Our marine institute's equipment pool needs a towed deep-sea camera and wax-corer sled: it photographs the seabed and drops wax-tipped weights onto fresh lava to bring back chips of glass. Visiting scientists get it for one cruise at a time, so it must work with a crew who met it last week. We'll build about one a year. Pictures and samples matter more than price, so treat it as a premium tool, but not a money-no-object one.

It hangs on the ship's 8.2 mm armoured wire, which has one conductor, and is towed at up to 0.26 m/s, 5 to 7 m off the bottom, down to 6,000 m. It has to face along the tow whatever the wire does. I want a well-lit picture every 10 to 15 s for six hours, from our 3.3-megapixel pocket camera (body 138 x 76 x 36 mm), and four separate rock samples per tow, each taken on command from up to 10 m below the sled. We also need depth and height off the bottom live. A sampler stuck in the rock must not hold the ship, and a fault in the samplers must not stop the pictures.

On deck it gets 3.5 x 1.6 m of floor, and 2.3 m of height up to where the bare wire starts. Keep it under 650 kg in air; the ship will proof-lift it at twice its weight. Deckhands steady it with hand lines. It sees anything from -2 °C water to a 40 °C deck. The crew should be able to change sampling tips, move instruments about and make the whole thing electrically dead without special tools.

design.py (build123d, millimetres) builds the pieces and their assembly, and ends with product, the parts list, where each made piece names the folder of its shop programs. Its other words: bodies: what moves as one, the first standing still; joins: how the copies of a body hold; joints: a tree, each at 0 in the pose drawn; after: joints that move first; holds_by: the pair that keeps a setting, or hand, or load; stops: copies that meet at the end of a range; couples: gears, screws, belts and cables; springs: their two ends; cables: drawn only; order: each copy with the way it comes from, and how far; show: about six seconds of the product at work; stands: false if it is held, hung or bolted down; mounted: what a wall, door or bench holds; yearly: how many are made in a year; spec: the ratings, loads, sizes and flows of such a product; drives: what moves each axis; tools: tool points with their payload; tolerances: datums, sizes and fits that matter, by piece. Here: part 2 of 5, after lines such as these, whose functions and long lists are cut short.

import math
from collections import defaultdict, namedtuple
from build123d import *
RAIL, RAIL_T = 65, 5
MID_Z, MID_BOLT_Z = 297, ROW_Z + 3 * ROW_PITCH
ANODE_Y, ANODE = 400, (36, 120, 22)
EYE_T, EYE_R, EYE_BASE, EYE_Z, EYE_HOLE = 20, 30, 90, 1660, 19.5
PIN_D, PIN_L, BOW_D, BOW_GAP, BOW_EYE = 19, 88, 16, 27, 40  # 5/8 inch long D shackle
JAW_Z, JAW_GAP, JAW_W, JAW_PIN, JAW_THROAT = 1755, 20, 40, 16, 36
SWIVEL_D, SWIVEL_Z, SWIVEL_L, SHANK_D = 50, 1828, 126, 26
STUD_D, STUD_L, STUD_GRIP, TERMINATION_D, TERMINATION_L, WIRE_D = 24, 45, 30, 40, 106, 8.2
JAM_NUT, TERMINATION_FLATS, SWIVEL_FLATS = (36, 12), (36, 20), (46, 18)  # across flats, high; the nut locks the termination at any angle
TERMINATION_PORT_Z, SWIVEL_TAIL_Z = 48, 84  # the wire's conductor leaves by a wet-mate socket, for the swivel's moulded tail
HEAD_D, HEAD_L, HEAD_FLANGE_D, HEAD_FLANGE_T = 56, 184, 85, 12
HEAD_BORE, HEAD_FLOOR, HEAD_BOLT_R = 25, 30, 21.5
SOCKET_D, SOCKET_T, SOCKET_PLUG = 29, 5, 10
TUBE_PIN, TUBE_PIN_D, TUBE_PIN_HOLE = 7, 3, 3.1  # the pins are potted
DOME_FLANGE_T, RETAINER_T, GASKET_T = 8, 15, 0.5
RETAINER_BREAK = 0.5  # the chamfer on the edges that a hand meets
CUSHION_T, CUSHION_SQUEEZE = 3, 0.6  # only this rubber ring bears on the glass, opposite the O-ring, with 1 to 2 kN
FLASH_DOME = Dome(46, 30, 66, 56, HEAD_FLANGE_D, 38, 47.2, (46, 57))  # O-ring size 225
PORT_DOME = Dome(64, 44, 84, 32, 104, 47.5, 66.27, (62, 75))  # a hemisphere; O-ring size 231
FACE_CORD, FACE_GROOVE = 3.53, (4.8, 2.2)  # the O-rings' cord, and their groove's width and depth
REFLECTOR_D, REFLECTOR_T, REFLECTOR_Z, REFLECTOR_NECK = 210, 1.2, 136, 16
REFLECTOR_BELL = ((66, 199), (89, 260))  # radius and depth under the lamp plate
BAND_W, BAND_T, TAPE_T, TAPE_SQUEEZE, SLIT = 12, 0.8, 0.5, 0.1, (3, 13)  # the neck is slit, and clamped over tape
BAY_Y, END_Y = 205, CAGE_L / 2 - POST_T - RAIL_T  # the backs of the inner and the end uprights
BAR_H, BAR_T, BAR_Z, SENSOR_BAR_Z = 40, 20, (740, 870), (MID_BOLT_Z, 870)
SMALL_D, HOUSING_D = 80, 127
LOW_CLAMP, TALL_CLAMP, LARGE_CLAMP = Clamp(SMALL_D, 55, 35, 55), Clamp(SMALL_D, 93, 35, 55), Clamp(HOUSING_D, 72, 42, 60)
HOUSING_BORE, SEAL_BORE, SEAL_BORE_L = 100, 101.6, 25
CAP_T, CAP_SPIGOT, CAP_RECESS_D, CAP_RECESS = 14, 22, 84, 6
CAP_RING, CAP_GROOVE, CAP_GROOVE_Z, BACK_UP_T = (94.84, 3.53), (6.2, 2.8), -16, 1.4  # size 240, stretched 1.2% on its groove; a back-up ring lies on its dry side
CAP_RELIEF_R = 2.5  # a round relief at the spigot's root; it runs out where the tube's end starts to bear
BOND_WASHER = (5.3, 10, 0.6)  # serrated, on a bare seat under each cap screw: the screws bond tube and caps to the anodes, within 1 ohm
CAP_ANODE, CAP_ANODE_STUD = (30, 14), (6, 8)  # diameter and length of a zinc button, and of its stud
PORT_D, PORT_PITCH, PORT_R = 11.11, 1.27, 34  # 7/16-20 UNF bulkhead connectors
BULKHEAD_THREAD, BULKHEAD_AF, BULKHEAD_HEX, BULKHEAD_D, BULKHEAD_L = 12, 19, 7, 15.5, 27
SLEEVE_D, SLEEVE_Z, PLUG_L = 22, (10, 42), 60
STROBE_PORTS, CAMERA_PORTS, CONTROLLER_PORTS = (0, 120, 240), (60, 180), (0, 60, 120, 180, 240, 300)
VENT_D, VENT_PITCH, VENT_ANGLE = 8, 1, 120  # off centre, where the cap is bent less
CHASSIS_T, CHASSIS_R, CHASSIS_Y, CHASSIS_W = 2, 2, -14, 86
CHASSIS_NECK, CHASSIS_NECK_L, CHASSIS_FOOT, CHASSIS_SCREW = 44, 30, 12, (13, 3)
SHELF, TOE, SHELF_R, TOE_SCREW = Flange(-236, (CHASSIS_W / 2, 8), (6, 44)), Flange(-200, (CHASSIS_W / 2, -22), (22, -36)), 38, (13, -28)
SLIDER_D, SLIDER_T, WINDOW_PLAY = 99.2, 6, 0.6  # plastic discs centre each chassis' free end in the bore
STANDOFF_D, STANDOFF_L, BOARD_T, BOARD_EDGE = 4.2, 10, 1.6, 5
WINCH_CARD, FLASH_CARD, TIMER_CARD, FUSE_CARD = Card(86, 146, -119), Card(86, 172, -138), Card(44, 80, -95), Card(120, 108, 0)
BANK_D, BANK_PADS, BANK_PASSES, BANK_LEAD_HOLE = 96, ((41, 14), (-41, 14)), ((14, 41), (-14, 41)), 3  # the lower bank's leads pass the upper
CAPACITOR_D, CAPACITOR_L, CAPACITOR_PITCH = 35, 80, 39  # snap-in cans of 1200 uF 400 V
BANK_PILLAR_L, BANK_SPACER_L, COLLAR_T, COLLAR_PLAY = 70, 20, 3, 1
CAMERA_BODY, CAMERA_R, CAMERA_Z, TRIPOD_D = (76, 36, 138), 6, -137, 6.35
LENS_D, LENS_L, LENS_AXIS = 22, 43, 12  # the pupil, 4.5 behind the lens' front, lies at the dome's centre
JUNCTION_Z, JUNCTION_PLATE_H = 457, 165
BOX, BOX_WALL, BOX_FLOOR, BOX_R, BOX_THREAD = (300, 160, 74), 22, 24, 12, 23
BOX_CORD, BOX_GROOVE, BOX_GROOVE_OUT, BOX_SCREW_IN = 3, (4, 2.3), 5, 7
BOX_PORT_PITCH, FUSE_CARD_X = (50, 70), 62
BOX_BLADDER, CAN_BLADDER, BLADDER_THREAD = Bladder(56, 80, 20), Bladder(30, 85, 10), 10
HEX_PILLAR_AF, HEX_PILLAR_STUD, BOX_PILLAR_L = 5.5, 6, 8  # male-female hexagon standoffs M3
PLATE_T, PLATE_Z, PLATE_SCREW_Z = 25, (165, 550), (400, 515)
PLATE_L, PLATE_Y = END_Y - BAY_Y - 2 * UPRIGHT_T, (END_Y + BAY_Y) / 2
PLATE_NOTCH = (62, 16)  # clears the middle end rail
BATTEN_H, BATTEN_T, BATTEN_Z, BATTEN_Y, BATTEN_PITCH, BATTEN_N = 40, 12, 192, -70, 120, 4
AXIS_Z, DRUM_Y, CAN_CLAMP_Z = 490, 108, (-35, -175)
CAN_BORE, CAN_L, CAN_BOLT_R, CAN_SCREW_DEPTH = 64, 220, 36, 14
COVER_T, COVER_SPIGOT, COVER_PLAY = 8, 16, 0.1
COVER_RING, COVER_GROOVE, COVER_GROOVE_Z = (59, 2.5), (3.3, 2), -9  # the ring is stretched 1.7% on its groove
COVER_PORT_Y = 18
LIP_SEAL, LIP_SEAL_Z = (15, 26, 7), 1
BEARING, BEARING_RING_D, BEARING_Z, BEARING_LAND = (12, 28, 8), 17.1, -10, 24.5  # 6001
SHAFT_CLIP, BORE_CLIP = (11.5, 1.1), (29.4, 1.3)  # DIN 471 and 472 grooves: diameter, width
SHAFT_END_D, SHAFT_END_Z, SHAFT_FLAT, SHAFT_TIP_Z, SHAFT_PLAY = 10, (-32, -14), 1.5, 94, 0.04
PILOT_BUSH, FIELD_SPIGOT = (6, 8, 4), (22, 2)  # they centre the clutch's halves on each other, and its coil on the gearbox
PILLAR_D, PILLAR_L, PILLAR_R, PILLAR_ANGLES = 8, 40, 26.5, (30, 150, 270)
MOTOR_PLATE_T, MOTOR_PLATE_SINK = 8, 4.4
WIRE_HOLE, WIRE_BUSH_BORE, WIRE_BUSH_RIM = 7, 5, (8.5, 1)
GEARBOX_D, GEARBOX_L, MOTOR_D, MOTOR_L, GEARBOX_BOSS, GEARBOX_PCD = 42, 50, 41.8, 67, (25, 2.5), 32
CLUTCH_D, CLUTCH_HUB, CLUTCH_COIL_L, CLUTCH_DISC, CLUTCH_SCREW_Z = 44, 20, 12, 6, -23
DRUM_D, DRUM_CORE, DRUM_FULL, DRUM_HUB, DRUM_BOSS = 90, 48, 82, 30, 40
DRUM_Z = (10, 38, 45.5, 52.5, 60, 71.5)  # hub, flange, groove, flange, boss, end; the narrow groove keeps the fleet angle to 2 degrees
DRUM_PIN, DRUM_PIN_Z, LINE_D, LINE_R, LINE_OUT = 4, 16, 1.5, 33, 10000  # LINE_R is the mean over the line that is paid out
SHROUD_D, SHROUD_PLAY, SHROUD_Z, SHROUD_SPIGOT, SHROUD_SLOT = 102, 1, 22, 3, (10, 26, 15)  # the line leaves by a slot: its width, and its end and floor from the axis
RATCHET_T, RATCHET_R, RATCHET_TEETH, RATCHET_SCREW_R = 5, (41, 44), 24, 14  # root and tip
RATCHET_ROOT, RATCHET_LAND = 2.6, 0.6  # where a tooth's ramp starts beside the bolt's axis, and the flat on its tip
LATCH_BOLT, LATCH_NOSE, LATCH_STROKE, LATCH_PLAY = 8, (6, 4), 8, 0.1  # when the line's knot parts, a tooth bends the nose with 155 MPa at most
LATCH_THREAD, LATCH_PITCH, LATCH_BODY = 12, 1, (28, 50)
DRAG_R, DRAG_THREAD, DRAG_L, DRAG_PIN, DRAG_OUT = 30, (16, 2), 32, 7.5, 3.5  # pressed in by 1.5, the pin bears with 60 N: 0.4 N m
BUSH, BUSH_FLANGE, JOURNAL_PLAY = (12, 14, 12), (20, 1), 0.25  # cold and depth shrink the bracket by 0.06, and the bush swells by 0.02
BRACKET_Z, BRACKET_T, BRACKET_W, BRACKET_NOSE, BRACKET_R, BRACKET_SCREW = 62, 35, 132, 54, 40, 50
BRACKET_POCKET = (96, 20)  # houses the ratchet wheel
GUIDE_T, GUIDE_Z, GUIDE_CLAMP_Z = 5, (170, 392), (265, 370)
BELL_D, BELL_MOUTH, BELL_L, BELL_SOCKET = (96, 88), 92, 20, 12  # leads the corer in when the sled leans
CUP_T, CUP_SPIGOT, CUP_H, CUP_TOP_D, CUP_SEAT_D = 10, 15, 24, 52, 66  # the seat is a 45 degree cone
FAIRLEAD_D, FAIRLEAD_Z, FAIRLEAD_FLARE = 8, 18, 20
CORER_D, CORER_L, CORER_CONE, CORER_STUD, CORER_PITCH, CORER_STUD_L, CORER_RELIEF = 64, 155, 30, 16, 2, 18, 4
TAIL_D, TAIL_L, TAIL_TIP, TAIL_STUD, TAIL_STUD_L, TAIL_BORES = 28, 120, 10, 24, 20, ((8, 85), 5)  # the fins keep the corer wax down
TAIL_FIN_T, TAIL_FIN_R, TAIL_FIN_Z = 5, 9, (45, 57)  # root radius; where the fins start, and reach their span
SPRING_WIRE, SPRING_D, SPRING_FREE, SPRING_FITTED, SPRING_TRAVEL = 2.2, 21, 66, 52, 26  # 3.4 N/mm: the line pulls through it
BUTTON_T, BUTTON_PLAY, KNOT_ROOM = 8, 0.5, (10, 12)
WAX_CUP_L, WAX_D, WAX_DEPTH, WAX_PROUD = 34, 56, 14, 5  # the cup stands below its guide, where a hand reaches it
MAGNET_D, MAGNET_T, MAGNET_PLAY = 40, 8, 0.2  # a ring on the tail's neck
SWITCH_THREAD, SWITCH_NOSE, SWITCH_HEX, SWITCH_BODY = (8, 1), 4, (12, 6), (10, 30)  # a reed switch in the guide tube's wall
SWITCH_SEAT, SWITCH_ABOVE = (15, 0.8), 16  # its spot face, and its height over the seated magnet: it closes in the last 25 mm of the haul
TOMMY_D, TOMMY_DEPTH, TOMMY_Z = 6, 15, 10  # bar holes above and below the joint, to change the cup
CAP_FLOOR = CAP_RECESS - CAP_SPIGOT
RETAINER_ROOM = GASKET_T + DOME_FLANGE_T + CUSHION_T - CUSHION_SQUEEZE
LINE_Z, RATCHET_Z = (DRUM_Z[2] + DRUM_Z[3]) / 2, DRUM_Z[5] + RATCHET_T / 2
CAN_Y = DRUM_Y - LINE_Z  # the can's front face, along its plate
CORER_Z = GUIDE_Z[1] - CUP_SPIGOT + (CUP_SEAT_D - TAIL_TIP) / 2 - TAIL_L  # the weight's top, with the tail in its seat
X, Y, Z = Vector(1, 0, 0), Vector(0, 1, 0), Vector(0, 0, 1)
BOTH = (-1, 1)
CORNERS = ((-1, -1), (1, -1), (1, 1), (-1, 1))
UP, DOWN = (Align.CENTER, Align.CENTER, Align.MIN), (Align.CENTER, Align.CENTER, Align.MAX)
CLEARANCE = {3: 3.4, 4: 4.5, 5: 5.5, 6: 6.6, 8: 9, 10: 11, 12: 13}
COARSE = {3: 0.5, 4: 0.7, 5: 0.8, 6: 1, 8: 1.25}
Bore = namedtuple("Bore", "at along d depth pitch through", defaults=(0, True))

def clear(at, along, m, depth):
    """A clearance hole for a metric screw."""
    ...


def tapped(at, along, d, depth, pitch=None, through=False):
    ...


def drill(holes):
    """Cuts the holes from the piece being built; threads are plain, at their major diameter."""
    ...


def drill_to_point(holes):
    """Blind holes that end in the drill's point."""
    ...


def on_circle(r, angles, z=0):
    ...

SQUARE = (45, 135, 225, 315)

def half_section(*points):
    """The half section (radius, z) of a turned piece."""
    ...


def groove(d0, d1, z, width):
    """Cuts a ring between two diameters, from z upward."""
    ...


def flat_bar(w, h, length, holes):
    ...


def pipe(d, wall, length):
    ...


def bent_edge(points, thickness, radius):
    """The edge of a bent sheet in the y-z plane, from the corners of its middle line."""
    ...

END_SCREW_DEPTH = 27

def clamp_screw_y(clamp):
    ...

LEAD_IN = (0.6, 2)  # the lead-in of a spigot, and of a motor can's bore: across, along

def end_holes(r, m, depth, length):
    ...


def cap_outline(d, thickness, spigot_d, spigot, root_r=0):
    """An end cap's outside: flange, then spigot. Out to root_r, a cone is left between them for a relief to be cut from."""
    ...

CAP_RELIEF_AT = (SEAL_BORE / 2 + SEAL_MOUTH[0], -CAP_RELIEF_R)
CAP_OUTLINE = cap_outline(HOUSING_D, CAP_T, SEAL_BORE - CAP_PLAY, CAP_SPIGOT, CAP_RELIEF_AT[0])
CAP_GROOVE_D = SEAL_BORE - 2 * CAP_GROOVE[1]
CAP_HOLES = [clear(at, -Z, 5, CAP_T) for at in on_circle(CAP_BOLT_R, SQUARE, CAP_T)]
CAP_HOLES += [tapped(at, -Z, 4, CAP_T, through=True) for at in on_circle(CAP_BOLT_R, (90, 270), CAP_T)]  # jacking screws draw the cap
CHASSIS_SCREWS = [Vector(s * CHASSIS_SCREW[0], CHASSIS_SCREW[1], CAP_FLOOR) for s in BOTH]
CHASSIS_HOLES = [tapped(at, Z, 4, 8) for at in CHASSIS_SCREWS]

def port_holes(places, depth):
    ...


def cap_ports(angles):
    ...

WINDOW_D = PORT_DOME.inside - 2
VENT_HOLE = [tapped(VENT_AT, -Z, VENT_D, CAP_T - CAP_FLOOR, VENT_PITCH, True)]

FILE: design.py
CLOSED_CAP_HOLES = CAP_HOLES + [tapped((0, 0, CAP_T), -Z, CAP_ANODE_STUD[0], CAP_ANODE_STUD[1] + 2)]
BLANK_CAP_HOLES = CLOSED_CAP_HOLES + VENT_HOLE
STROBE_CAP_HOLES = CLOSED_CAP_HOLES + cap_ports(STROBE_PORTS) + CHASSIS_HOLES
CONTROLLER_CAP_HOLES = CLOSED_CAP_HOLES + cap_ports(CONTROLLER_PORTS) + CHASSIS_HOLES
CAMERA_CAP_HOLES = CLOSED_CAP_HOLES + cap_ports(CAMERA_PORTS) + VENT_HOLE + CHASSIS_HOLES
PORT_CAP_HOLES = CAP_HOLES + [tapped(at, -Z, 4, 11) for at in on_circle(PORT_DOME.bolt_r, (0, 90, 180, 270), CAP_T)]


def cap_section(*inside):
    """A housing cap's half section, with the relief at its spigot's root; the inside runs from the spigot's end to the outer face."""
    with BuildSketch(Plane.XZ) as section:
        Polygon(*CAP_OUTLINE, *inside, align=None)
        with Locations(CAP_RELIEF_AT):
            Circle(CAP_RELIEF_R, mode=Mode.SUBTRACT)
    return section.sketch


def end_cap(holes):
    with BuildPart() as cap:
        revolve(cap_section((CAP_RECESS_D / 2, -CAP_SPIGOT), (CAP_RECESS_D / 2, CAP_FLOOR), (0, CAP_FLOOR), (0, CAP_T)), Axis.Z)
        groove(CAP_GROOVE_D, HOUSING_D, CAP_GROOVE_Z, CAP_GROOVE[0])
        drill(holes)
    return cap.part


def make_blank_cap():
    return end_cap(BLANK_CAP_HOLES)


def make_strobe_cap():
    return end_cap(STROBE_CAP_HOLES)


def make_controller_cap():
    return end_cap(CONTROLLER_CAP_HOLES)


def make_camera_cap():
    return end_cap(CAMERA_CAP_HOLES)


def face_groove(dome, z):
    groove(dome.seal, dome.seal + 2 * FACE_GROOVE[0], z - FACE_GROOVE[1], FACE_GROOVE[1])


def make_port_cap():
    with BuildPart() as cap:
        revolve(cap_section((WINDOW_D / 2, -CAP_SPIGOT), (WINDOW_D / 2, CAP_T)), Axis.Z)
        groove(CAP_GROOVE_D, HOUSING_D, CAP_GROOVE_Z, CAP_GROOVE[0])
        face_groove(PORT_DOME, CAP_T)
        drill(PORT_CAP_HOLES)
    return cap.part


def retainer_bore(dome):
    """From the face that the screws draw onto the housing: the room for the dome's flange and its cushion, then the lip."""
    room, lip = dome.flange / 2 + 0.2, dome.outside / 2 + 0.5
    return [(room, 0), (room, RETAINER_ROOM), (lip, RETAINER_ROOM), (lip, RETAINER_T - RETAINER_BREAK), (lip + RETAINER_BREAK, RETAINER_T)]


def retainer_rim(dome):
    """From the outer face to the one on the housing."""
    r = dome.ring / 2
    return [(r - RETAINER_BREAK, RETAINER_T), (r, RETAINER_T - RETAINER_BREAK), (r, RETAINER_BREAK), (r - RETAINER_BREAK, 0)]


def retainer_holes(dome):
    return [clear(at, -Z, 4, RETAINER_T) for at in on_circle(dome.bolt_r, (0, 90, 180, 270), RETAINER_T)]


def dome_retainer(dome):
    with BuildPart() as ring:
        revolve(half_section(*retainer_bore(dome), *retainer_rim(dome)), Axis.Z)
        drill(retainer_holes(dome))
    return ring.part


def make_port_retainer():
    return dome_retainer(PORT_DOME)


def make_flash_retainer():
    return dome_retainer(FLASH_DOME)


# A chassis hangs from its cap by a foot; its web carries the board on clinched standoffs, and ends in a toe for the guide or a shelf for the banks.
def card_holes(card):
    return [Vector(a * (card.w / 2 - BOARD_EDGE), b * (card.l / 2 - BOARD_EDGE)) for a in BOTH for b in BOTH]


def web_holes(card):
    return [Bore(Vector(at.X, CHASSIS_Y, card.z + at.Y), Y, STANDOFF_D, CHASSIS_T) for at in card_holes(card)]


BANK_HOLES = on_circle(SHELF_R, (0, 90, 180))
FOOT_HOLES = [clear(at, -Z, 4, CHASSIS_T) for at in CHASSIS_SCREWS]
SHELF_HOLES = [Bore(at + Z * SHELF.z, Z, STANDOFF_D, CHASSIS_T) for at in BANK_HOLES]
TOE_SCREWS = [Vector(s * TOE_SCREW[0], TOE_SCREW[1], TOE.z) for s in BOTH]
TOE_HOLES = [clear(at, Z, 4, CHASSIS_T) for at in TOE_SCREWS]
SLIDER_HOLES = [tapped((at.X, at.Y, SLIDER_T), -Z, 4, SLIDER_T, through=True) for at in TOE_SCREWS]
TRIPOD_HOLE = [clear((0, CHASSIS_Y, CAMERA_Z - 25), Y, 6, CHASSIS_T)]
CAMERA_Y, LENS_AT = CHASSIS_Y + CHASSIS_T + CAMERA_BODY[1] / 2, Vector(0, CHASSIS_Y + CHASSIS_T + LENS_AXIS, CAMERA_Z - CAMERA_BODY[2] / 2)


def chassis_line(end):
    web, top, bottom = CHASSIS_Y + CHASSIS_T / 2, CAP_FLOOR - CHASSIS_T / 2, end.z + CHASSIS_T / 2
    return [(CHASSIS_FOOT, top), (web, top), (web, bottom), (end.tip[1], bottom)]


def chassis(holes, end):
    with BuildPart() as sheet:
        extrude(bent_edge(chassis_line(end), CHASSIS_T, CHASSIS_R), amount=CHASSIS_W / 2, both=True)
        with Locations(*[(s * (CHASSIS_W + CHASSIS_NECK) / 2, 0, CAP_FLOOR) for s in BOTH]):
            Box(CHASSIS_W, HOUSING_BORE, CHASSIS_NECK_L, align=DOWN, mode=Mode.SUBTRACT)  # the neck leaves the ports free
        with BuildSketch(Plane.XY.offset(end.z)):
            Polygon(end.shoulder, (CHASSIS_W / 2, end.tip[1]), end.tip, align=None)
            mirror(about=Plane.YZ)
        extrude(amount=CHASSIS_T, dir=Z, mode=Mode.SUBTRACT)
        drill(FOOT_HOLES + holes)
    return sheet.part


def make_strobe_chassis():
    return chassis(web_holes(FLASH_CARD) + SHELF_HOLES, SHELF)


def make_controller_chassis():
    return chassis(web_holes(WINCH_CARD) + TOE_HOLES, TOE)


def make_camera_chassis():
    return chassis(web_holes(TIMER_CARD) + TRIPOD_HOLE + TOE_HOLES, TOE)


def make_chassis_guide():
    with BuildPart() as guide:
        with BuildSketch():
            Circle(SLIDER_D / 2)
            with Locations((0, CAMERA_Y)):
                RectangleRounded(CAMERA_BODY[0] + WINDOW_PLAY, CAMERA_BODY[1] + WINDOW_PLAY, CAMERA_R, mode=Mode.SUBTRACT)  # keeps the camera from turning on its screw
        extrude(amount=SLIDER_T)
        drill(SLIDER_HOLES)
    return guide.part


CAPACITORS = [Vector(a, b) * CAPACITOR_PITCH / 2 for a, b in CORNERS]
COLLAR_HOLES = [clear(Vector(at) + Z * COLLAR_T, -Z, 3, COLLAR_T) for at in (*BANK_HOLES, *BANK_PASSES)]


def make_capacitor_collar():
    with BuildPart() as collar:
        with BuildSketch():
            Circle(SLIDER_D / 2)
            with Locations(*CAPACITORS):
                Circle((CAPACITOR_D + COLLAR_PLAY) / 2, mode=Mode.SUBTRACT)  # the cans are bedded in it with silicone
        extrude(amount=COLLAR_T)
        drill(COLLAR_HOLES)
    return collar.part


# ======== Circuit boards, bare
BOARD_HOLE = 3.2


def bare_board(card):
    with BuildPart() as board:
        with BuildSketch():
            Rectangle(card.w, card.l)
            with Locations(*card_holes(card)):
                Circle(BOARD_HOLE / 2, mode=Mode.SUBTRACT)
        extrude(amount=BOARD_T)
    return board.part


def make_winch_board():
    return bare_board(WINCH_CARD)


def make_flash_board():
    return bare_board(FLASH_CARD)


def make_timer_board():
    return bare_board(TIMER_CARD)


def make_fuse_board():
    return bare_board(FUSE_CARD)


def make_capacitor_board():
    with BuildPart() as board:
        with BuildSketch():
            Circle(BANK_D / 2)
            with Locations(*BANK_HOLES, *BANK_PASSES):
                Circle(BOARD_HOLE / 2, mode=Mode.SUBTRACT)
            with Locations(*BANK_PADS):
                Circle(BANK_LEAD_HOLE / 2, mode=Mode.SUBTRACT)
        extrude(amount=BOARD_T)
    return board.part


# ======== Flash heads
HEAD_OUTLINE = [(HEAD_D / 2 - 1, 0), (HEAD_D / 2, 1), (HEAD_D / 2, HEAD_L - HEAD_FLANGE_T), (HEAD_FLANGE_D / 2, HEAD_L - HEAD_FLANGE_T), (HEAD_FLANGE_D / 2, HEAD_L)]
HEAD_INSIDE = [(SOCKET_D / 2, HEAD_L), (SOCKET_D / 2, HEAD_L - SOCKET_T), (HEAD_BORE / 2, HEAD_L - SOCKET_T), (HEAD_BORE / 2, HEAD_FLOOR)]
HEAD_TOP_HOLES = [tapped(at, Z, 6, 14) for at in on_circle(HEAD_BOLT_R, SQUARE)] + [tapped((0, 0, 0), Z, PORT_D, HEAD_FLOOR, PORT_PITCH, True)]
HEAD_FACE_HOLES = [tapped(at, -Z, 4, HEAD_FLANGE_T, through=True) for at in on_circle(FLASH_DOME.bolt_r, (0, 90, 180, 270), HEAD_L)]
SOCKET_OUTLINE = [(HEAD_BORE / 2 - 0.1, -SOCKET_T - SOCKET_PLUG), (HEAD_BORE / 2 - 0.1, -SOCKET_T), (SOCKET_D / 2 - 0.2, -SOCKET_T), (SOCKET_D / 2 - 0.2, -0.5), (SOCKET_D / 2 - 0.7, 0)]
SOCKET_HOLES = [Bore(Vector(x, y, 0), -Z, TUBE_PIN_HOLE, SOCKET_T + SOCKET_PLUG) for x, y in ((-TUBE_PIN, 0), (TUBE_PIN, 0), (0, TUBE_PIN))]  # two pins and the trigger lead


def make_flash_body():
    with BuildPart() as body:
        revolve(half_section((0, 0), *HEAD_OUTLINE, *HEAD_INSIDE, (0, HEAD_FLOOR)), Axis.Z)
        face_groove(FLASH_DOME, HEAD_L)
        drill(HEAD_TOP_HOLES + HEAD_FACE_HOLES)
    return body.part


def make_tube_socket():
    with BuildPart() as socket:
        revolve(half_section((0, -SOCKET_T - SOCKET_PLUG), *SOCKET_OUTLINE, (0, 0)), Axis.Z)
        drill(SOCKET_HOLES)
    return socket.part


def reflector_inside():
    """The reflector's inner face as a line of (radius, z): neck, bell and rim."""
    neck = HEAD_D / 2 + TAPE_T
    shoulder, rim = (neck, REFLECTOR_Z + REFLECTOR_NECK), REFLECTOR_BELL[1]
    with BuildSketch() as mandrel:
        with BuildLine():
            Polyline(shoulder, (neck, REFLECTOR_Z), (0, REFLECTOR_Z), (0, rim[1] + 1), (REFLECTOR_D / 2, rim[1] + 1), (REFLECTOR_D / 2, rim[1]), rim)
            ThreePointArc(shoulder, *REFLECTOR_BELL)
        make_face()
        fillet([mandrel.vertices().sort_by_distance(corner)[0] for corner in (shoulder, rim)], 4 * REFLECTOR_T)
    return Wire(mandrel.edges().filter_by(lambda e: REFLECTOR_Z < e.center().Y < rim[1] + 0.1 and e.center().X > 1))


def make_reflector():
    inside = reflector_inside()
    with BuildPart() as reflector:
        wall = Face(inside.offset_2d(REFLECTOR_T, side=Side.RIGHT if (inside @ 0).Y < (inside @ 1).Y else Side.LEFT))
        revolve(Plane.XZ * wall, Axis.Z)
        with BuildSketch(Plane.XY.offset(REFLECTOR_Z)):
            Rectangle(SLIT[0], HEAD_FLANGE_D)
        extrude(amount=SLIT[1], mode=Mode.SUBTRACT)
    return reflector.part


# ======== Junction box: z = 0 is the plate's face, x runs along the sled
BOX_POCKET = (BOX[0] - 2 * BOX_WALL, BOX[1] - 2 * BOX_WALL)
BOX_SEAL = (BOX_POCKET[0] + 2 * BOX_GROOVE_OUT, BOX_POCKET[1] + 2 * BOX_GROOVE_OUT, BOX_R + BOX_GROOVE_OUT)  # the cord's centre line
BOX_SCREWS = [Vector(a * (BOX[0] / 2 - 2 * BOX_SCREW_IN), s * (BOX[1] / 2 - BOX_SCREW_IN)) for a in (-1, -1 / 3, 1 / 3, 1) for s in BOTH]
BOX_PORTS = [Vector(k * BOX_PORT_PITCH[0], s * BOX_PORT_PITCH[1] / 2, BOX[2]) for s in BOTH for k in range(-2, 3)]
BOX_HOLES = [clear(at + Z * BOX[2], -Z, 6, BOX[2]) for at in BOX_SCREWS]  # the screws go in from the outboard side
BOX_FACE_HOLES = port_holes(BOX_PORTS, BOX_FLOOR)
BOX_BLADDER_HOLE = [tapped((0, -BOX[1] / 2, BOX[2] / 2), Y, BLADDER_THREAD, BOX_WALL, 1, True)]
BOX_FILL_HOLE = [tapped((0, BOX[1] / 2, BOX[2] / 2), -Y, VENT_D, BOX_WALL, VENT_PITCH, True)]
FUSE_STANDOFFS = [at + X * s * FUSE_CARD_X for s in BOTH for at in card_holes(FUSE_CARD)]
JUNCTION_HOLES = [tapped(at, -Z, 3, 8) for at in FUSE_STANDOFFS]
JUNCTION_SCREW_HOLES = [tapped(at, -Z, 6, BAR_T, through=True) for at in BOX_SCREWS]
JUNCTION_END_HOLES = [tapped((s * BAY_Y, z - JUNCTION_Z, -BAR_T / 2), -s * X, 8, END_SCREW_DEPTH) for s in BOTH for z in PLATE_SCREW_Z]


def make_junction_box():
    with BuildPart() as box:
        with BuildSketch():
            RectangleRounded(*BOX[:2], BOX_R)
        extrude(amount=BOX[2])
        with BuildSketch():
            RectangleRounded(*BOX_POCKET, BOX_R)
        extrude(amount=BOX[2] - BOX_FLOOR, mode=Mode.SUBTRACT)
        with BuildSketch():
            for grow, mode in ((BOX_GROOVE[0], Mode.ADD), (-BOX_GROOVE[0], Mode.SUBTRACT)):
                RectangleRounded(BOX_SEAL[0] + grow, BOX_SEAL[1] + grow, BOX_SEAL[2] + grow / 2, mode=mode)
        extrude(amount=BOX_GROOVE[1], mode=Mode.SUBTRACT)
        drill(BOX_HOLES + BOX_FACE_HOLES + BOX_BLADDER_HOLE + BOX_FILL_HOLE)
    return box.part


def make_junction_plate():
    with BuildPart() as plate:
        Box(2 * BAY_Y, JUNCTION_PLATE_H, BAR_T, align=DOWN)
        drill(JUNCTION_HOLES + JUNCTION_SCREW_HOLES + JUNCTION_END_HOLES)
    return plate.part


# ======== Corer winch. The plate is drawn flat: x runs along the sled, y is the height, z = 0 is the outer face.
BATTEN_BOLTS = [(k - (BATTEN_N - 1) / 2) * BATTEN_PITCH for k in range(BATTEN_N)]
BATTEN_L = BATTEN_N * BATTEN_PITCH - BATTEN_PITCH / 2
BATTEN_HOLES = [clear((BATTEN_T / 2, 0, y), -X, 8, BATTEN_T) for y in BATTEN_BOLTS]
BRACKET_Y = CAN_Y + BRACKET_Z + BRACKET_T / 2
PLATE_HOLES = [clear((-BATTEN_Y - y, BATTEN_Z, 0), -Z, 8, PLATE_T) for y in BATTEN_BOLTS]
PLATE_HOLES += [clear((-BRACKET_Y, AXIS_Z + s * BRACKET_SCREW, 0), -Z, 8, PLATE_T) for s in BOTH]
PLATE_HOLES += [clear((-CAN_Y - z, AXIS_Z + s * clamp_screw_y(LOW_CLAMP), 0), -Z, 8, PLATE_T) for z in CAN_CLAMP_Z for s in BOTH]
PLATE_HOLES += [clear((-DRUM_Y + s * clamp_screw_y(TALL_CLAMP), z, 0), -Z, 8, PLATE_T) for z in GUIDE_CLAMP_Z for s in BOTH]
PLATE_END_HOLES = [tapped((s * PLATE_L / 2, z, -PLATE_T / 2), -s * X, 8, END_SCREW_DEPTH) for s in BOTH for z in PLATE_SCREW_Z]


def make_winch_plate():
    with BuildPart() as plate:
        with BuildSketch():
            with Locations((0, PLATE_Z[0])):
                Rectangle(PLATE_L, PLATE_Z[1] - PLATE_Z[0], align=(Align.CENTER, Align.MIN))
            with Locations(*[(s * PLATE_L / 2, MID_Z + RAIL_T / 2) for s in BOTH]):
                SlotOverall(2 * PLATE_NOTCH[0], PLATE_NOTCH[1], mode=Mode.SUBTRACT)
        extrude(amount=-PLATE_T)
        drill(PLATE_HOLES + PLATE_END_HOLES)
    return plate.part


def make_plate_batten():
    return flat_bar(BATTEN_T, BATTEN_H, BATTEN_L, BATTEN_HOLES)


# The drive's pieces share one origin: on the drum's axis, in the can's front face, z toward the drum, -x toward the plate.
BRACKET_FLOOR = BRACKET_T - BRACKET_POCKET[1]
BRACKET_BORE = [Bore(Vector(0, 0, BRACKET_POCKET[1]), Z, BUSH[1], BRACKET_FLOOR)]
BRACKET_DRAG = [tapped((-DRAG_R, 0, BRACKET_T), -Z, DRAG_THREAD[0], BRACKET_FLOOR, DRAG_THREAD[1], True)]
LATCH_SEAT = Plane((0, BRACKET_W / 2, RATCHET_Z), x_dir=X, z_dir=Y)
LATCH_THREAD_L = (BRACKET_W - BRACKET_POCKET[0]) / 2
BRACKET_LATCH = [tapped(LATCH_SEAT.origin - Z * BRACKET_Z, -Y, LATCH_THREAD, LATCH_THREAD_L + 1, LATCH_PITCH, True)]
BRACKET_FOOT_HOLES = [tapped((-LOW_CLAMP.height, s * BRACKET_SCREW, BRACKET_T / 2), X, 8, 21) for s in BOTH]


def make_drum_bracket():
    with BuildPart() as bracket:
        with BuildSketch() as plan:
            with Locations((-LOW_CLAMP.height, 0)):
                Rectangle(LOW_CLAMP.height + BRACKET_NOSE, BRACKET_W, align=(Align.MIN, Align.CENTER))
            fillet(plan.vertices().group_by(Axis.X)[-1], BRACKET_R)
        extrude(amount=BRACKET_T)
        Cylinder(BRACKET_POCKET[0] / 2, BRACKET_POCKET[1], align=UP, mode=Mode.SUBTRACT)
        drill(BRACKET_BORE + BRACKET_DRAG + BRACKET_LATCH + BRACKET_FOOT_HOLES)
    return bracket.part


SHROUD_BORE = DRUM_D + SHROUD_PLAY  # the line cannot pass between it and the flanges
SHROUD_OUTLINE = [(BRACKET_POCKET[0] / 2 - 0.05, BRACKET_Z + SHROUD_SPIGOT), (BRACKET_POCKET[0] / 2 - 0.05, BRACKET_Z), (SHROUD_D / 2, BRACKET_Z), (SHROUD_D / 2, SHROUD_Z + 2), (SHROUD_D / 2 - 2, SHROUD_Z)]
SHROUD_INSIDE = [(SHROUD_BORE / 2 + 1, SHROUD_Z), (SHROUD_BORE / 2, SHROUD_Z + 2), (SHROUD_BORE / 2, BRACKET_Z + SHROUD_SPIGOT)]


def make_drum_shroud():
    with BuildPart() as shroud:
        revolve(half_section(*SHROUD_OUTLINE, *SHROUD_INSIDE), Axis.Z)
        width, end, floor = SHROUD_SLOT
        with BuildSketch(Plane.XZ.offset(floor)):
            with Locations((end + SHROUD_D / 2, LINE_Z)):
                SlotOverall(SHROUD_D, width)
        extrude(amount=SHROUD_D / 2, mode=Mode.SUBTRACT)
    return shroud.part


def can_bore(z, way):
    return [(CAN_BORE / 2 + LEAD_IN[0], z), (CAN_BORE / 2, z + way * LEAD_IN[1])]


CAN_HOLES = end_holes(CAN_BOLT_R, 4, CAN_SCREW_DEPTH, CAN_L)


def make_motor_can():
    with BuildPart() as can:
        revolve(half_section((SMALL_D / 2, 0), *can_bore(0, -1), *reversed(can_bore(-CAN_L, 1)), (SMALL_D / 2, -CAN_L)), Axis.Z)
        drill(CAN_HOLES)
    return can.part


COVER_OUTLINE = cap_outline(SMALL_D, COVER_T, CAN_BORE - COVER_PLAY, COVER_SPIGOT)
COVER_GROOVE_D = CAN_BORE - 2 * COVER_GROOVE[1]
COVER_HOLES = [clear(at, -Z, 4, COVER_T) for at in on_circle(CAN_BOLT_R, SQUARE, COVER_T)]
REAR_PORT, REAR_BLADDER = Vector(0, COVER_PORT_Y, COVER_T), Vector(0, -COVER_PORT_Y, COVER_T)
REAR_COVER_HOLES = COVER_HOLES + port_holes([REAR_PORT], COVER_T + COVER_SPIGOT) + [tapped(REAR_BLADDER, -Z, BLADDER_THREAD, COVER_T + COVER_SPIGOT, 1, True)]
PILLAR_HOLES = [tapped(at, Z, 4, 9) for at in on_circle(PILLAR_R, PILLAR_ANGLES, -COVER_SPIGOT)]
BEARING_TOP = BEARING_Z + BEARING[2]
BEARING_SEAT = [(BEARING[1] / 2 + 0.5, -COVER_SPIGOT), (BEARING[1] / 2, 0.5 - COVER_SPIGOT), (BEARING[1] / 2, BEARING_TOP), (BEARING_LAND / 2, BEARING_TOP), (BEARING_LAND / 2, LIP_SEAL_Z)]
SEAL_SEAT = [(LIP_SEAL[1] / 2 + 0.3, COVER_T), (LIP_SEAL[1] / 2, COVER_T - 0.8), (LIP_SEAL[1] / 2, LIP_SEAL_Z - 0.4), (BEARING_LAND / 2, LIP_SEAL_Z - 0.4)]

def make_winch_head():
    with BuildPart() as head:
        revolve(half_section(*COVER_OUTLINE, *BEARING_SEAT[:-1], *reversed(SEAL_SEAT)), Axis.Z)
        groove(COVER_GROOVE_D, SMALL_D, COVER_GROOVE_Z, COVER_GROOVE[0])
        groove(BEARING_LAND, BORE_CLIP[0], BEARING_Z - BORE_CLIP[1], BORE_CLIP[1])
        drill(COVER_HOLES + PILLAR_HOLES)
    return head.part


def make_rear_cover():
    with BuildPart() as cover:
        revolve(half_section((0, COVER_T), *COVER_OUTLINE, (0, -COVER_SPIGOT)), Axis.Z)
        groove(COVER_GROOVE_D, SMALL_D, COVER_GROOVE_Z, COVER_GROOVE[0])
        drill(REAR_COVER_HOLES)
    return cover.part


MOTOR_PLATE_D = CAN_BORE - 0.2  # the can's bore centres it
MOTOR_SCREWS, FIELD_SCREWS = on_circle(GEARBOX_PCD / 2, SQUARE), on_circle(PILLAR_R, (0, 180))
MOTOR_PLATE_HOLES = [clear(at, -Z, 4, MOTOR_PLATE_T) for at in MOTOR_SCREWS + on_circle(PILLAR_R, PILLAR_ANGLES)]
MOTOR_PLATE_HOLES += [tapped(at, -Z, 3, MOTOR_PLATE_T, through=True) for at in FIELD_SCREWS] + [Bore(Vector(0, PILLAR_R), -Z, WIRE_HOLE, MOTOR_PLATE_T)]
MOTOR_PLATE_SINKS = [Bore(at, -Z, 7.5, MOTOR_PLATE_SINK, through=False) for at in MOTOR_SCREWS]
MOTOR_PLATE_STEP = GEARBOX_BOSS[1] + 0.3 - MOTOR_PLATE_T
MOTOR_PLATE_BORE = [(FIELD_SPIGOT[0] / 2, 0), (FIELD_SPIGOT[0] / 2, MOTOR_PLATE_STEP), (GEARBOX_BOSS[0] / 2 + 0.05, MOTOR_PLATE_STEP), (GEARBOX_BOSS[0] / 2 + 0.05, -MOTOR_PLATE_T)]
MOTOR_PLATE_RIM = [(MOTOR_PLATE_D / 2 - 0.5, -MOTOR_PLATE_T), (MOTOR_PLATE_D / 2, 0.5 - MOTOR_PLATE_T), (MOTOR_PLATE_D / 2, 0)]


def make_motor_plate():
    with BuildPart() as plate:
        revolve(half_section(*MOTOR_PLATE_BORE, *MOTOR_PLATE_RIM), Axis.Z)
        drill(MOTOR_PLATE_HOLES + MOTOR_PLATE_SINKS)
    return plate.part


DRUM_BORE, SHAFT_FLAT_END = LIP_SEAL[0], SHAFT_END_Z[1] - 2
CLUTCH_FACE = SHAFT_END_Z[0] - CLUTCH_DISC  # where the teeth meet
SHAFT_NOSE_D, SHAFT_NOSE_Z = PILOT_BUSH[0] - SHAFT_PLAY, CLUTCH_FACE - PILOT_BUSH[2] + 0.5
SHAFT_SHOULDER_Z = BRACKET_Z + BRACKET_POCKET[1] - BUSH_FLANGE[1] - 2
SHAFT_NOSE = [(SHAFT_NOSE_D / 2 - 0.4, SHAFT_NOSE_Z), (SHAFT_NOSE_D / 2, SHAFT_NOSE_Z + 0.4), (SHAFT_NOSE_D / 2, SHAFT_END_Z[0])]
SHAFT_INNER = [*SHAFT_NOSE, (SHAFT_END_D / 2 - 0.5, SHAFT_END_Z[0]), (SHAFT_END_D / 2, SHAFT_END_Z[0] + 0.5), (SHAFT_END_D / 2, SHAFT_END_Z[1]), (BEARING[0] / 2 - 0.4, SHAFT_END_Z[1]),
               (BEARING[0] / 2, SHAFT_END_Z[1] + 0.4), (BEARING[0] / 2, BEARING_TOP), (DRUM_BORE / 2 - 0.5, BEARING_TOP), (DRUM_BORE / 2, BEARING_TOP + 1.5), (DRUM_BORE / 2, DRUM_Z[0] - 1)]
SHAFT_OUTER = [((BUSH[0] - JOURNAL_PLAY) / 2 - 0.8, SHAFT_TIP_Z), ((BUSH[0] - JOURNAL_PLAY) / 2, SHAFT_TIP_Z - 0.8), ((BUSH[0] - JOURNAL_PLAY) / 2, SHAFT_SHOULDER_Z),
               ((DRUM_BORE - SHAFT_PLAY) / 2 - 0.5, SHAFT_SHOULDER_Z), ((DRUM_BORE - SHAFT_PLAY) / 2, SHAFT_SHOULDER_Z - 0.5), ((DRUM_BORE - SHAFT_PLAY) / 2, DRUM_Z[0] - 1)]


def pin_hole(d):
    return [Bore(Vector(0, d / 2, DRUM_PIN_Z), -Y, DRUM_PIN, d)]


def make_drum_shaft():
    with BuildPart() as shaft:
        revolve(half_section((0, SHAFT_NOSE_Z), *SHAFT_INNER, *reversed(SHAFT_OUTER), (0, SHAFT_TIP_Z)), Axis.Z)
        groove(SHAFT_CLIP[0], DRUM_BORE, BEARING_Z - SHAFT_CLIP[1], SHAFT_CLIP[1])
        with Locations((0, SHAFT_END_D / 2 - SHAFT_FLAT, SHAFT_FLAT_END)):
            Box(SHAFT_END_D, SHAFT_END_D, 2 * SHAFT_END_D, align=(Align.CENTER, Align.MIN, Align.MAX), mode=Mode.SUBTRACT)  # the flat drives from the clutch
        drill(pin_hole(DRUM_BORE))
    return shaft.part


DRUM_OUTLINE = [(DRUM_HUB / 2 - 1, DRUM_Z[0]), (DRUM_HUB / 2, DRUM_Z[0] + 1), (DRUM_HUB / 2, DRUM_Z[1]), (DRUM_D / 2 - 1, DRUM_Z[1]), (DRUM_D / 2, DRUM_Z[1] + 1)]
DRUM_BOSS_LINE = [(DRUM_BOSS / 2, DRUM_Z[5]), (DRUM_BOSS / 2, DRUM_Z[4]), (DRUM_D / 2 - 1, DRUM_Z[4]), (DRUM_D / 2, DRUM_Z[4] - 1)]
RATCHET_SCREWS = on_circle(RATCHET_SCREW_R, range(30, 360, 60))  # six bear the 40 N m of a snag
DRUM_SCREW_HOLES = [tapped(at + Z * DRUM_Z[5], -Z, 4, 13) for at in RATCHET_SCREWS]
DRUM_LINE_HOLE = [Bore(Vector(0, DRUM_CORE / 2 + LINE_D, DRUM_Z[1]), Z, LINE_D + 1, DRUM_Z[2] - DRUM_Z[1])]  # the line is knotted behind it


def make_drum():
    with BuildPart() as drum:
        revolve(half_section((DRUM_BORE / 2, DRUM_Z[0]), *DRUM_OUTLINE, *reversed(DRUM_BOSS_LINE), (DRUM_BORE / 2, DRUM_Z[5])), Axis.Z)
        groove(DRUM_CORE, DRUM_D + 2, DRUM_Z[2], DRUM_Z[3] - DRUM_Z[2])
        drill(DRUM_SCREW_HOLES + DRUM_LINE_HOLE + pin_hole(DRUM_HUB))
    return drum.part


def make_ratchet_wheel():
    """A tooth's steep face bears on the bolt when the line pulls; winding in, its ramp lifts the bolt."""
    (root, tip), face, pitch = RATCHET_R, -(LATCH_NOSE[0] + LATCH_PLAY) / 2, 360 / RATCHET_TEETH
    ramp_top = Vector(face - RATCHET_LAND, tip).rotate(Axis.Z, -pitch)
    gap = [Vector(face, tip), Vector(face, root), Vector(RATCHET_ROOT, root), ramp_top]
    with BuildPart() as wheel:
        with BuildSketch():
            Polygon(*[corner.rotate(Axis.Z, k * pitch) for k in range(RATCHET_TEETH) for corner in reversed(gap)], align=None)
            Circle(DRUM_BORE / 2 + 0.1, mode=Mode.SUBTRACT)
            with Locations(*RATCHET_SCREWS):
                Circle(CLEARANCE[4] / 2, mode=Mode.SUBTRACT)
        extrude(amount=RATCHET_T)
    return wheel.part


# ======== Corer and its guide
GUIDE_BORE = SMALL_D - 2 * GUIDE_T
CUP_OUTLINE = [(CUP_TOP_D / 2, CUP_H), (SMALL_D / 2, CUP_T), *cap_outline(SMALL_D, CUP_T, GUIDE_BORE - 0.1, CUP_SPIGOT)[2:]]
CUP_INSIDE = [(CUP_SEAT_D / 2, -CUP_SPIGOT), (FAIRLEAD_D / 2, (CUP_SEAT_D - FAIRLEAD_D) / 2 - CUP_SPIGOT)]
CUP_FLARE = [(FAIRLEAD_D / 2, FAIRLEAD_Z), (FAIRLEAD_FLARE / 2, CUP_H)]  # the line runs over it
BELL_OUTLINE = [(BELL_D[1] / 2, BELL_SOCKET), (BELL_D[0] / 2, BELL_SOCKET - BELL_L), (BELL_D[0] / 2, -BELL_L)]
BELL_INSIDE = [(BELL_MOUTH / 2, -BELL_L), (GUIDE_BORE / 2, 0), (SMALL_D / 2 + 0.05, 0), (SMALL_D / 2 + 0.05, BELL_SOCKET)]


SWITCH_AT = Vector(0, SWITCH_SEAT[1] - SMALL_D / 2, CORER_Z + MAGNET_T / 2 + SWITCH_ABOVE - GUIDE_Z[0])
SWITCH_SPOT_FACE = [Bore(SWITCH_AT - Y * SWITCH_SEAT[1], Y, *SWITCH_SEAT, through=False)]
SWITCH_HOLE = [tapped(SWITCH_AT, Y, SWITCH_THREAD[0], GUIDE_T, SWITCH_THREAD[1], True)]


def make_guide_tube():
    with BuildPart() as tube:
        add(pipe(SMALL_D, GUIDE_T, GUIDE_Z[1] - GUIDE_Z[0]))
        drill(SWITCH_SPOT_FACE + SWITCH_HOLE)
    return tube.part


def make_guide_cup():
    with BuildPart() as cup:
        revolve(half_section(*CUP_OUTLINE, *CUP_INSIDE, *CUP_FLARE), Axis.Z)
    return cup.part


def make_guide_bell():
    with BuildPart() as bell:
        revolve(half_section(*BELL_OUTLINE, *BELL_INSIDE), Axis.Z)
    return bell.part


# The corer's origin is on the weight's top. The line runs down the tail and through the spring, and is knotted under the button.
def stud_line(d, z, length, shoulder_d):
    """A stud under a shoulder at z, from its tip."""
    return [(d / 2 - 1.5, z - length), (d / 2, z - length + 1.5), (d / 2, z), (shoulder_d / 2, z)]


def relief_d(d):
    return d - 1.5 * CORER_PITCH


def tommy_hole(z):
    return [Bore(Vector(CORER_D / 2, 0, z), -X, TOMMY_D, TOMMY_DEPTH, through=False)]


CORER_TOP = [(TAIL_D / 2, 0), (CORER_D / 2, -CORER_CONE)]
CORER_STUD_LINE = stud_line(CORER_STUD, -CORER_L, CORER_STUD_L, CORER_D)
SPRING_BORE, BUTTON_Z = TAIL_STUD - CORER_PITCH, -TAIL_STUD_L - SPRING_FITTED - BUTTON_T
CORER_TAIL_HOLE = tapped((0, 0, 0), -Z, TAIL_STUD, TAIL_STUD_L + 4, CORER_PITCH)
CORER_ROOMS = [Bore(Vector(), -Z, SPRING_BORE, -BUTTON_Z, through=False), Bore(Vector(), -Z, KNOT_ROOM[0], KNOT_ROOM[1] - BUTTON_Z, through=False)]
TAIL_STUD_LINE = stud_line(TAIL_STUD, MAGNET_T, MAGNET_T + TAIL_STUD_L, TAIL_D)  # its shoulder holds the magnet on the weight
TAIL_STEM = [(TAIL_D / 2, TAIL_FIN_Z[0]), (CORER_D / 2, TAIL_FIN_Z[1])]
TAIL_CONE = [(TAIL_TIP / 2, TAIL_L), (CORER_D / 2, TAIL_L - (CORER_D - TAIL_TIP) / 2)]  # it finds the bell, and seats in the cup
TAIL_HOLES = [Bore(Z * -TAIL_STUD_L, Z, *TAIL_BORES[0], through=False), Bore(Z * TAIL_L, -Z, TAIL_BORES[1], TAIL_L + TAIL_STUD_L - TAIL_BORES[0][1])]
BUTTON_SPIGOT_D, BUTTON_L = SPRING_D - 2 * SPRING_WIRE - 0.6, BUTTON_T + SPRING_FITTED - SPRING_TRAVEL  # the spigot meets the tail before the spring is solid
BUTTON_OUTLINE = [(BUTTON_SPIGOT_D / 2 - 1, BUTTON_L), (BUTTON_SPIGOT_D / 2, BUTTON_L - 1), (BUTTON_SPIGOT_D / 2, BUTTON_T), ((SPRING_BORE - BUTTON_PLAY) / 2, BUTTON_T), ((SPRING_BORE - BUTTON_PLAY) / 2, 0)]
WAX_CUP_OUTLINE = [(CORER_D / 2, 0), (CORER_D / 2, 6 - WAX_CUP_L), (WAX_D / 2 + 0.8, -WAX_CUP_L)]  # bevelled to chip the glassy crust
WAX_CUP_HOLE = [tapped((0, 0, 0), -Z, CORER_STUD, WAX_CUP_L - WAX_DEPTH, CORER_PITCH, True)]


def make_corer_weight():
    with BuildPart() as weight:
        revolve(half_section((0, 0), *CORER_TOP, *reversed(CORER_STUD_LINE), (0, -CORER_L - CORER_STUD_L)), Axis.Z)
        groove(relief_d(CORER_STUD), CORER_STUD + 2, -CORER_L - CORER_RELIEF, CORER_RELIEF)
        drill([CORER_TAIL_HOLE, *CORER_ROOMS])
        drill_to_point(tommy_hole(TOMMY_Z - CORER_L))
    return weight.part


def make_corer_tail():
    with BuildPart() as tail:
        revolve(half_section((0, -TAIL_STUD_L), *TAIL_STUD_LINE, *TAIL_STEM, *reversed(TAIL_CONE), (0, TAIL_L)), Axis.Z)
        groove(relief_d(TAIL_STUD), TAIL_STUD + 2, -CORER_RELIEF, CORER_RELIEF)
        with BuildSketch(Plane.XY.offset(TAIL_FIN_Z[0])):
            with GridLocations(CORER_D + TAIL_FIN_T, CORER_D + TAIL_FIN_T, 2, 2):
                RectangleRounded(CORER_D, CORER_D, TAIL_FIN_R)
        extrude(amount=TAIL_L, mode=Mode.SUBTRACT)  # four fins are left standing
        drill(TAIL_HOLES)
    return tail.part


def make_spring_button():
    with BuildPart() as button:
        revolve(half_section((LINE_D, BUTTON_L), *BUTTON_OUTLINE, (LINE_D, 0)), Axis.Z)
    return button.part


def make_wax_cup():
    with BuildPart() as cup:
        revolve(half_section((0, 0), *WAX_CUP_OUTLINE, (WAX_D / 2, -WAX_CUP_L), (WAX_D / 2, WAX_DEPTH - WAX_CUP_L), (0, WAX_DEPTH - WAX_CUP_L)), Axis.Z)
        drill(WAX_CUP_HOLE)
        drill_to_point(tommy_hole(-TOMMY_Z))
    return cup.part


# ======== Bought: fasteners. A screw bears on z = 0 and its shank points down.
HEXAGON = {8: (13, 5.3), 10: (16, 6.4), 12: (18, 7.5), 16: (24, 10)}  # across flats, head
LOCK_NUT = {8: (6.8, 9.2), 10: (8.4, 11.4), 12: (10.8, 14.4), 16: (14.8, 19.6)}  # hexagon, overall
CAP_HEAD = {3: (5.5, 2.5), 4: (7, 3), 5: (8.5, 4), 6: (10, 5), 8: (13, 6)}  # head, key
SET_SCREW_L = 6
WASHER = {4: (4.3, 9, 0.8), 6: (6.4, 12, 1.6), 8: (8.4, 16, 1.6), 10: (10.5, 20, 2)}


def hexagon(across_flats, z, height):
    with BuildSketch(Plane.XY.offset(z)) as plan:
        RegularPolygon(across_flats / 2, 6, major_radius=False)
    return Solid.extrude(plan.sketch.face(), Z * height)


def make_bolt(m, length):
    with BuildPart() as bolt:
        Cylinder(m / 2, length, align=DOWN)
        add(hexagon(HEXAGON[m][0], 0, HEXAGON[m][1]))
    return bolt.part


def make_cap_screw(m, length):
    with BuildPart() as screw:
        Cylinder(m / 2, length, align=DOWN)
        Cylinder(CAP_HEAD[m][0] / 2, m, align=UP)
        add(hexagon(CAP_HEAD[m][1], m / 2, m), mode=Mode.SUBTRACT)
    return screw.part


def make_pan_screw():
    with BuildPart() as screw:
        Cylinder(2.8, 2.4, align=UP)
        fillet(screw.edges().group_by(Axis.Z)[-1], 1.2)
        Cylinder(1.5, 6, align=DOWN)
    return screw.part


def make_set_screw():
    with BuildPart() as screw:
        Cylinder(2, SET_SCREW_L, align=DOWN)
        add(hexagon(2, 0, -2.3), mode=Mode.SUBTRACT)
    return screw.part


def make_lock_nut(m):
    with BuildPart() as nut:
        add(hexagon(HEXAGON[m][0], 0, LOCK_NUT[m][0]))
        Cylinder(0.45 * HEXAGON[m][0], LOCK_NUT[m][1], align=UP)
        Cylinder(m / 2, LOCK_NUT[m][1], align=UP, mode=Mode.SUBTRACT)
    return nut.part


def ring(inside, outside, height):
    return pipe(outside, (outside - inside) / 2, height)


def make_washer(m):
    return ring(*WASHER[m])


def make_bonding_washer():
    return ring(*BOND_WASHER)


def make_clinch_standoff():
    return ring(3, STANDOFF_D, STANDOFF_L)


def make_pillar(length):
    """A male-female hexagon standoff M3, which stands on z = 0."""
    pitch = COARSE[3]
    with BuildPart() as pillar:
        Cylinder(0.59 * HEX_PILLAR_AF, length, align=UP)
        chamfer(pillar.edges().filter_by(GeomType.CIRCLE), 0.08 * HEX_PILLAR_AF)  # turned ends, which cut the hexagon's corners
        with BuildSketch():
            RegularPolygon(HEX_PILLAR_AF / 2, 6, major_radius=False, rotation=30)
        extrude(amount=length, mode=Mode.INTERSECT)
        drill([Bore(Z * length, -Z, 3, HEX_PILLAR_STUD)])
        Cylinder(1.5 - 0.65 * pitch, 1.5 * pitch, align=DOWN)  # undercut
        with Locations((0, 0, -1.5 * pitch)):
            Cylinder(1.5, HEX_PILLAR_STUD - 1.5 * pitch, align=DOWN)
        chamfer(pillar.edges().group_by(Axis.Z)[0], 0.6 * pitch)
    return pillar.part


def make_motor_pillar():
    return ring(4.3, PILLAR_D, PILLAR_L)


def make_o_ring(size):
    with BuildPart() as seal:
        Torus(sum(size) / 2, size[1] / 2)
    return seal.part


def make_stretched_o_ring(size, groove_d):
    """As it lies on its groove."""
    return make_o_ring((groove_d, size[1]))


def make_back_up_ring():
    return ring(CAP_GROOVE_D, SEAL_BORE - 0.1, BACK_UP_T)


def make_gasket(dome):
    return ring(dome.inside, math.floor(dome.seal), GASKET_T)


def make_cushion(dome):
    return ring(*dome.cushion, CUSHION_T)  # as cut, before the retainer squeezes it; its bore centres it on the glass


def make_box_seal():
    with BuildPart() as cord:
        with BuildSketch(mode=Mode.PRIVATE) as plan:
            RectangleRounded(*BOX_SEAL)
        with BuildSketch(Plane((BOX_SEAL[0] / 2, 0, 0), z_dir=Y)):
            Circle(BOX_CORD / 2)
        sweep(path=plan.wire())
    return cord.part


def make_vent_plug():
    with BuildPart() as plug:
        Cylinder(VENT_D / 2, 8, align=DOWN)
        Cylinder(7, 4, align=UP)
        add(hexagon(4, 1, 4), mode=Mode.SUBTRACT)
    return plug.part


def make_housing_anode():
    with BuildPart() as anode:
        Cylinder(CAP_ANODE[0] / 2, CAP_ANODE[1], align=UP)
        fillet(anode.edges().group_by(Axis.Z)[-1], 4)
        Cylinder(CAP_ANODE_STUD[0] / 2, CAP_ANODE_STUD[1], align=DOWN)
    return anode.part


def make_anode():
    with BuildPart() as anode:
        with BuildSketch():
            SlotOverall(ANODE[1], ANODE[0], rotation=90)
        extrude(amount=ANODE[2])
        fillet(anode.edges().group_by(Axis.Z)[-1], 6)
        drill([clear((0, 0, 0), Z, 8, ANODE[2])])
    return anode.part


# ======== Bought: wet-mate connectors, which stand on z = 0
def connector_stub(at):
    """Hexagon and socket of a bulkhead connector."""
    return [hexagon(BULKHEAD_AF, 0, BULKHEAD_HEX).moved(Pos(at)), Solid.make_cylinder(BULKHEAD_D / 2, BULKHEAD_L, Plane(at))]


def make_bulkhead_connector(thread=BULKHEAD_THREAD):
    with BuildPart() as connector:
        Cylinder(PORT_D / 2, thread, align=DOWN)
        add(connector_stub((0, 0, 0)))
    return connector.part


PLUG_SLEEVE = [(0, BULKHEAD_L), (BULKHEAD_D / 2, BULKHEAD_L), (BULKHEAD_D / 2, SLEEVE_Z[0]), (SLEEVE_D / 2, SLEEVE_Z[0]), (SLEEVE_D / 2, SLEEVE_Z[1] - 2), (SLEEVE_D / 2 - 2, SLEEVE_Z[1])]
ELBOW_Z, ELBOW_L = 34, 36


def make_plug():
    with BuildPart() as plug:
        revolve(half_section(*PLUG_SLEEVE, (7.5, SLEEVE_Z[1]), (5.5, PLUG_L), (0, PLUG_L)), Axis.Z)
    return plug.part


def make_fused_plug():
    with BuildPart() as plug:
        revolve(half_section(*PLUG_SLEEVE, (PLUG_SLEEVE[-1][0], PLUG_L - 3), (5.5, PLUG_L), (0, PLUG_L)), Axis.Z)
    return plug.part


def make_elbow_plug():
    with BuildPart() as plug:
        revolve(half_section(*PLUG_SLEEVE, (0, SLEEVE_Z[1])), Axis.Z)
        with BuildSketch(Plane((0, 0, ELBOW_Z), z_dir=Y)):
            Circle(5.5)
        extrude(amount=ELBOW_L)
    return plug.part


def make_bladder(size):
    d, length, thread = size
    with BuildPart() as bladder:
        with Locations((0, 0, BULKHEAD_HEX)):
            Cylinder(d / 2, length - BULKHEAD_HEX, align=UP)
        fillet(bladder.edges().filter_by(GeomType.CIRCLE), d / 4)
        add(hexagon(14, 0, BULKHEAD_HEX))
        Cylinder(BLADDER_THREAD / 2, thread, align=DOWN)
        drill([Bore(Z * -thread, Z, 4, length)])
    return bladder.part


# ======== Bought: rigging. The shackle's origin is on its bolt, the jaw's on its pin.
CROWN_Z = JAW_Z - EYE_Z + JAW_PIN / 2 - BOW_GAP / 2  # centre of the bow
BOW_R, SHACKLE_W = (BOW_GAP + BOW_D) / 2, BOW_GAP + 2 * BOW_D
SHACKLE_NUT, SPLIT_PIN = (29, 16), (4, 32)
SPLIT_PIN_Z = -SHACKLE_W - SHACKLE_NUT[1] - SPLIT_PIN[0]
STEM_TOP, STEM_COLLAR = SWIVEL_Z + 50, (38, 12)
SHANK_BOLT_L, SHANK_PIN_Z = 70, -64


def make_shackle():
    with BuildPart() as shackle:
        with BuildLine(Plane.XZ) as path:
            Line((-BOW_R, 0), (-BOW_R, CROWN_Z))
            CenterArc((0, CROWN_Z), BOW_R, 180, -180)
            Line((BOW_R, CROWN_Z), (BOW_R, 0))
        with BuildSketch(Plane((-BOW_R, 0, 0))):
            Circle(BOW_D / 2 - 0.1)
        sweep(path=path.line)
        with Locations(*[Location((s * BOW_R, 0, 0), (0, 90, 0)) for s in BOTH]):
            Cylinder(BOW_EYE / 2, BOW_D)
        drill([Bore(X * SHACKLE_W / 2, -X, EYE_HOLE, SHACKLE_W)])
    return shackle.part


def make_shackle_bolt():
    with BuildPart() as bolt:
        Cylinder(PIN_D / 2, PIN_L, align=DOWN)
        add(hexagon(SHACKLE_NUT[0], 0, 12))
        drill([Bore(Vector(0, PIN_D / 2, SPLIT_PIN_Z), -Y, SPLIT_PIN[0], PIN_D)])
    return bolt.part


def make_shackle_nut():
    with BuildPart() as nut:
        add(hexagon(SHACKLE_NUT[0], 0, SHACKLE_NUT[1]))
        Cylinder(PIN_D / 2, SHACKLE_NUT[1], align=UP, mode=Mode.SUBTRACT)
    return nut.part


def make_split_pin():
    with BuildPart() as pin:
        Cylinder(SPLIT_PIN[0] / 2, SPLIT_PIN[1], align=DOWN)
        with Locations(Location((0, 0, 2.5), (90, 0, 0))):
            Torus(2.8, 1.2)
    return pin.part


def make_shank_bolt():
    with BuildPart() as bolt:
        add(make_bolt(JAW_PIN, SHANK_BOLT_L))
        drill([Bore(Vector(0, JAW_PIN / 2, SHANK_PIN_Z), -Y, SPLIT_PIN[0], JAW_PIN)])
    return bolt.part


def spanner_flats(across, height, z):
    add([Solid.make_box(SWIVEL_D, SWIVEL_D, height, Plane((-SWIVEL_D / 2, y, z - height / 2))) for y in (across / 2, -across / 2 - SWIVEL_D)], mode=Mode.SUBTRACT)


def make_swivel_jaw():
    top = STEM_TOP - JAW_Z
    with BuildPart() as jaw:
        with BuildSketch(Plane.XZ):
            Circle(JAW_W / 2)
            Rectangle(JAW_W, JAW_THROAT + 14, align=(Align.CENTER, Align.MIN))
        extrude(amount=JAW_W / 2, both=True)
        chamfer(jaw.edges().group_by(Axis.Z)[-1], 6)
        Box(JAW_W, JAW_GAP, 2 * JAW_THROAT, mode=Mode.SUBTRACT)
        revolve(half_section((0, JAW_THROAT), (JAW_GAP / 2, JAW_THROAT), (SHANK_D / 2, JAW_THROAT + 5), (SHANK_D / 2, top - STEM_COLLAR[1]), (STEM_COLLAR[0] / 2, top - STEM_COLLAR[1]), (STEM_COLLAR[0] / 2, top), (0, top)), Axis.Z)
        drill([Bore(Y * JAW_W / 2, -Y, JAW_PIN + 0.5, JAW_W)])
    return jaw.part


def make_swivel_body():
    top, r = STEM_TOP - SWIVEL_Z + 0.1, SWIVEL_D / 2
    under = top - STEM_COLLAR[1] - 0.1
    inside = [(0, top), (STEM_COLLAR[0] / 2 + 0.1, top), (STEM_COLLAR[0] / 2 + 0.1, under), (SHANK_D / 2 + 0.05, under), (SHANK_D / 2 + 0.05, 0)]
    outside = [(r - 8, 0), (r, 14), (r, SWIVEL_L - 10), (r - 5, SWIVEL_L), (STUD_D / 2, SWIVEL_L), (STUD_D / 2, SWIVEL_L + STUD_L), (0, SWIVEL_L + STUD_L)]
    with BuildPart() as body:
        revolve(half_section(*inside, *outside), Axis.Z)
        spanner_flats(*SWIVEL_FLATS, SWIVEL_L - SWIVEL_FLATS[1] - 5)
    return body.part


def make_jam_nut():
    with BuildPart() as nut:
        add(hexagon(JAM_NUT[0], 0, JAM_NUT[1]))
        Cylinder(STUD_D / 2, JAM_NUT[1], align=UP, mode=Mode.SUBTRACT)
    return nut.part


TERMINATION_PORT = Plane((0, TERMINATION_D / 2 + 1, TERMINATION_PORT_Z), x_dir=X, z_dir=Y)
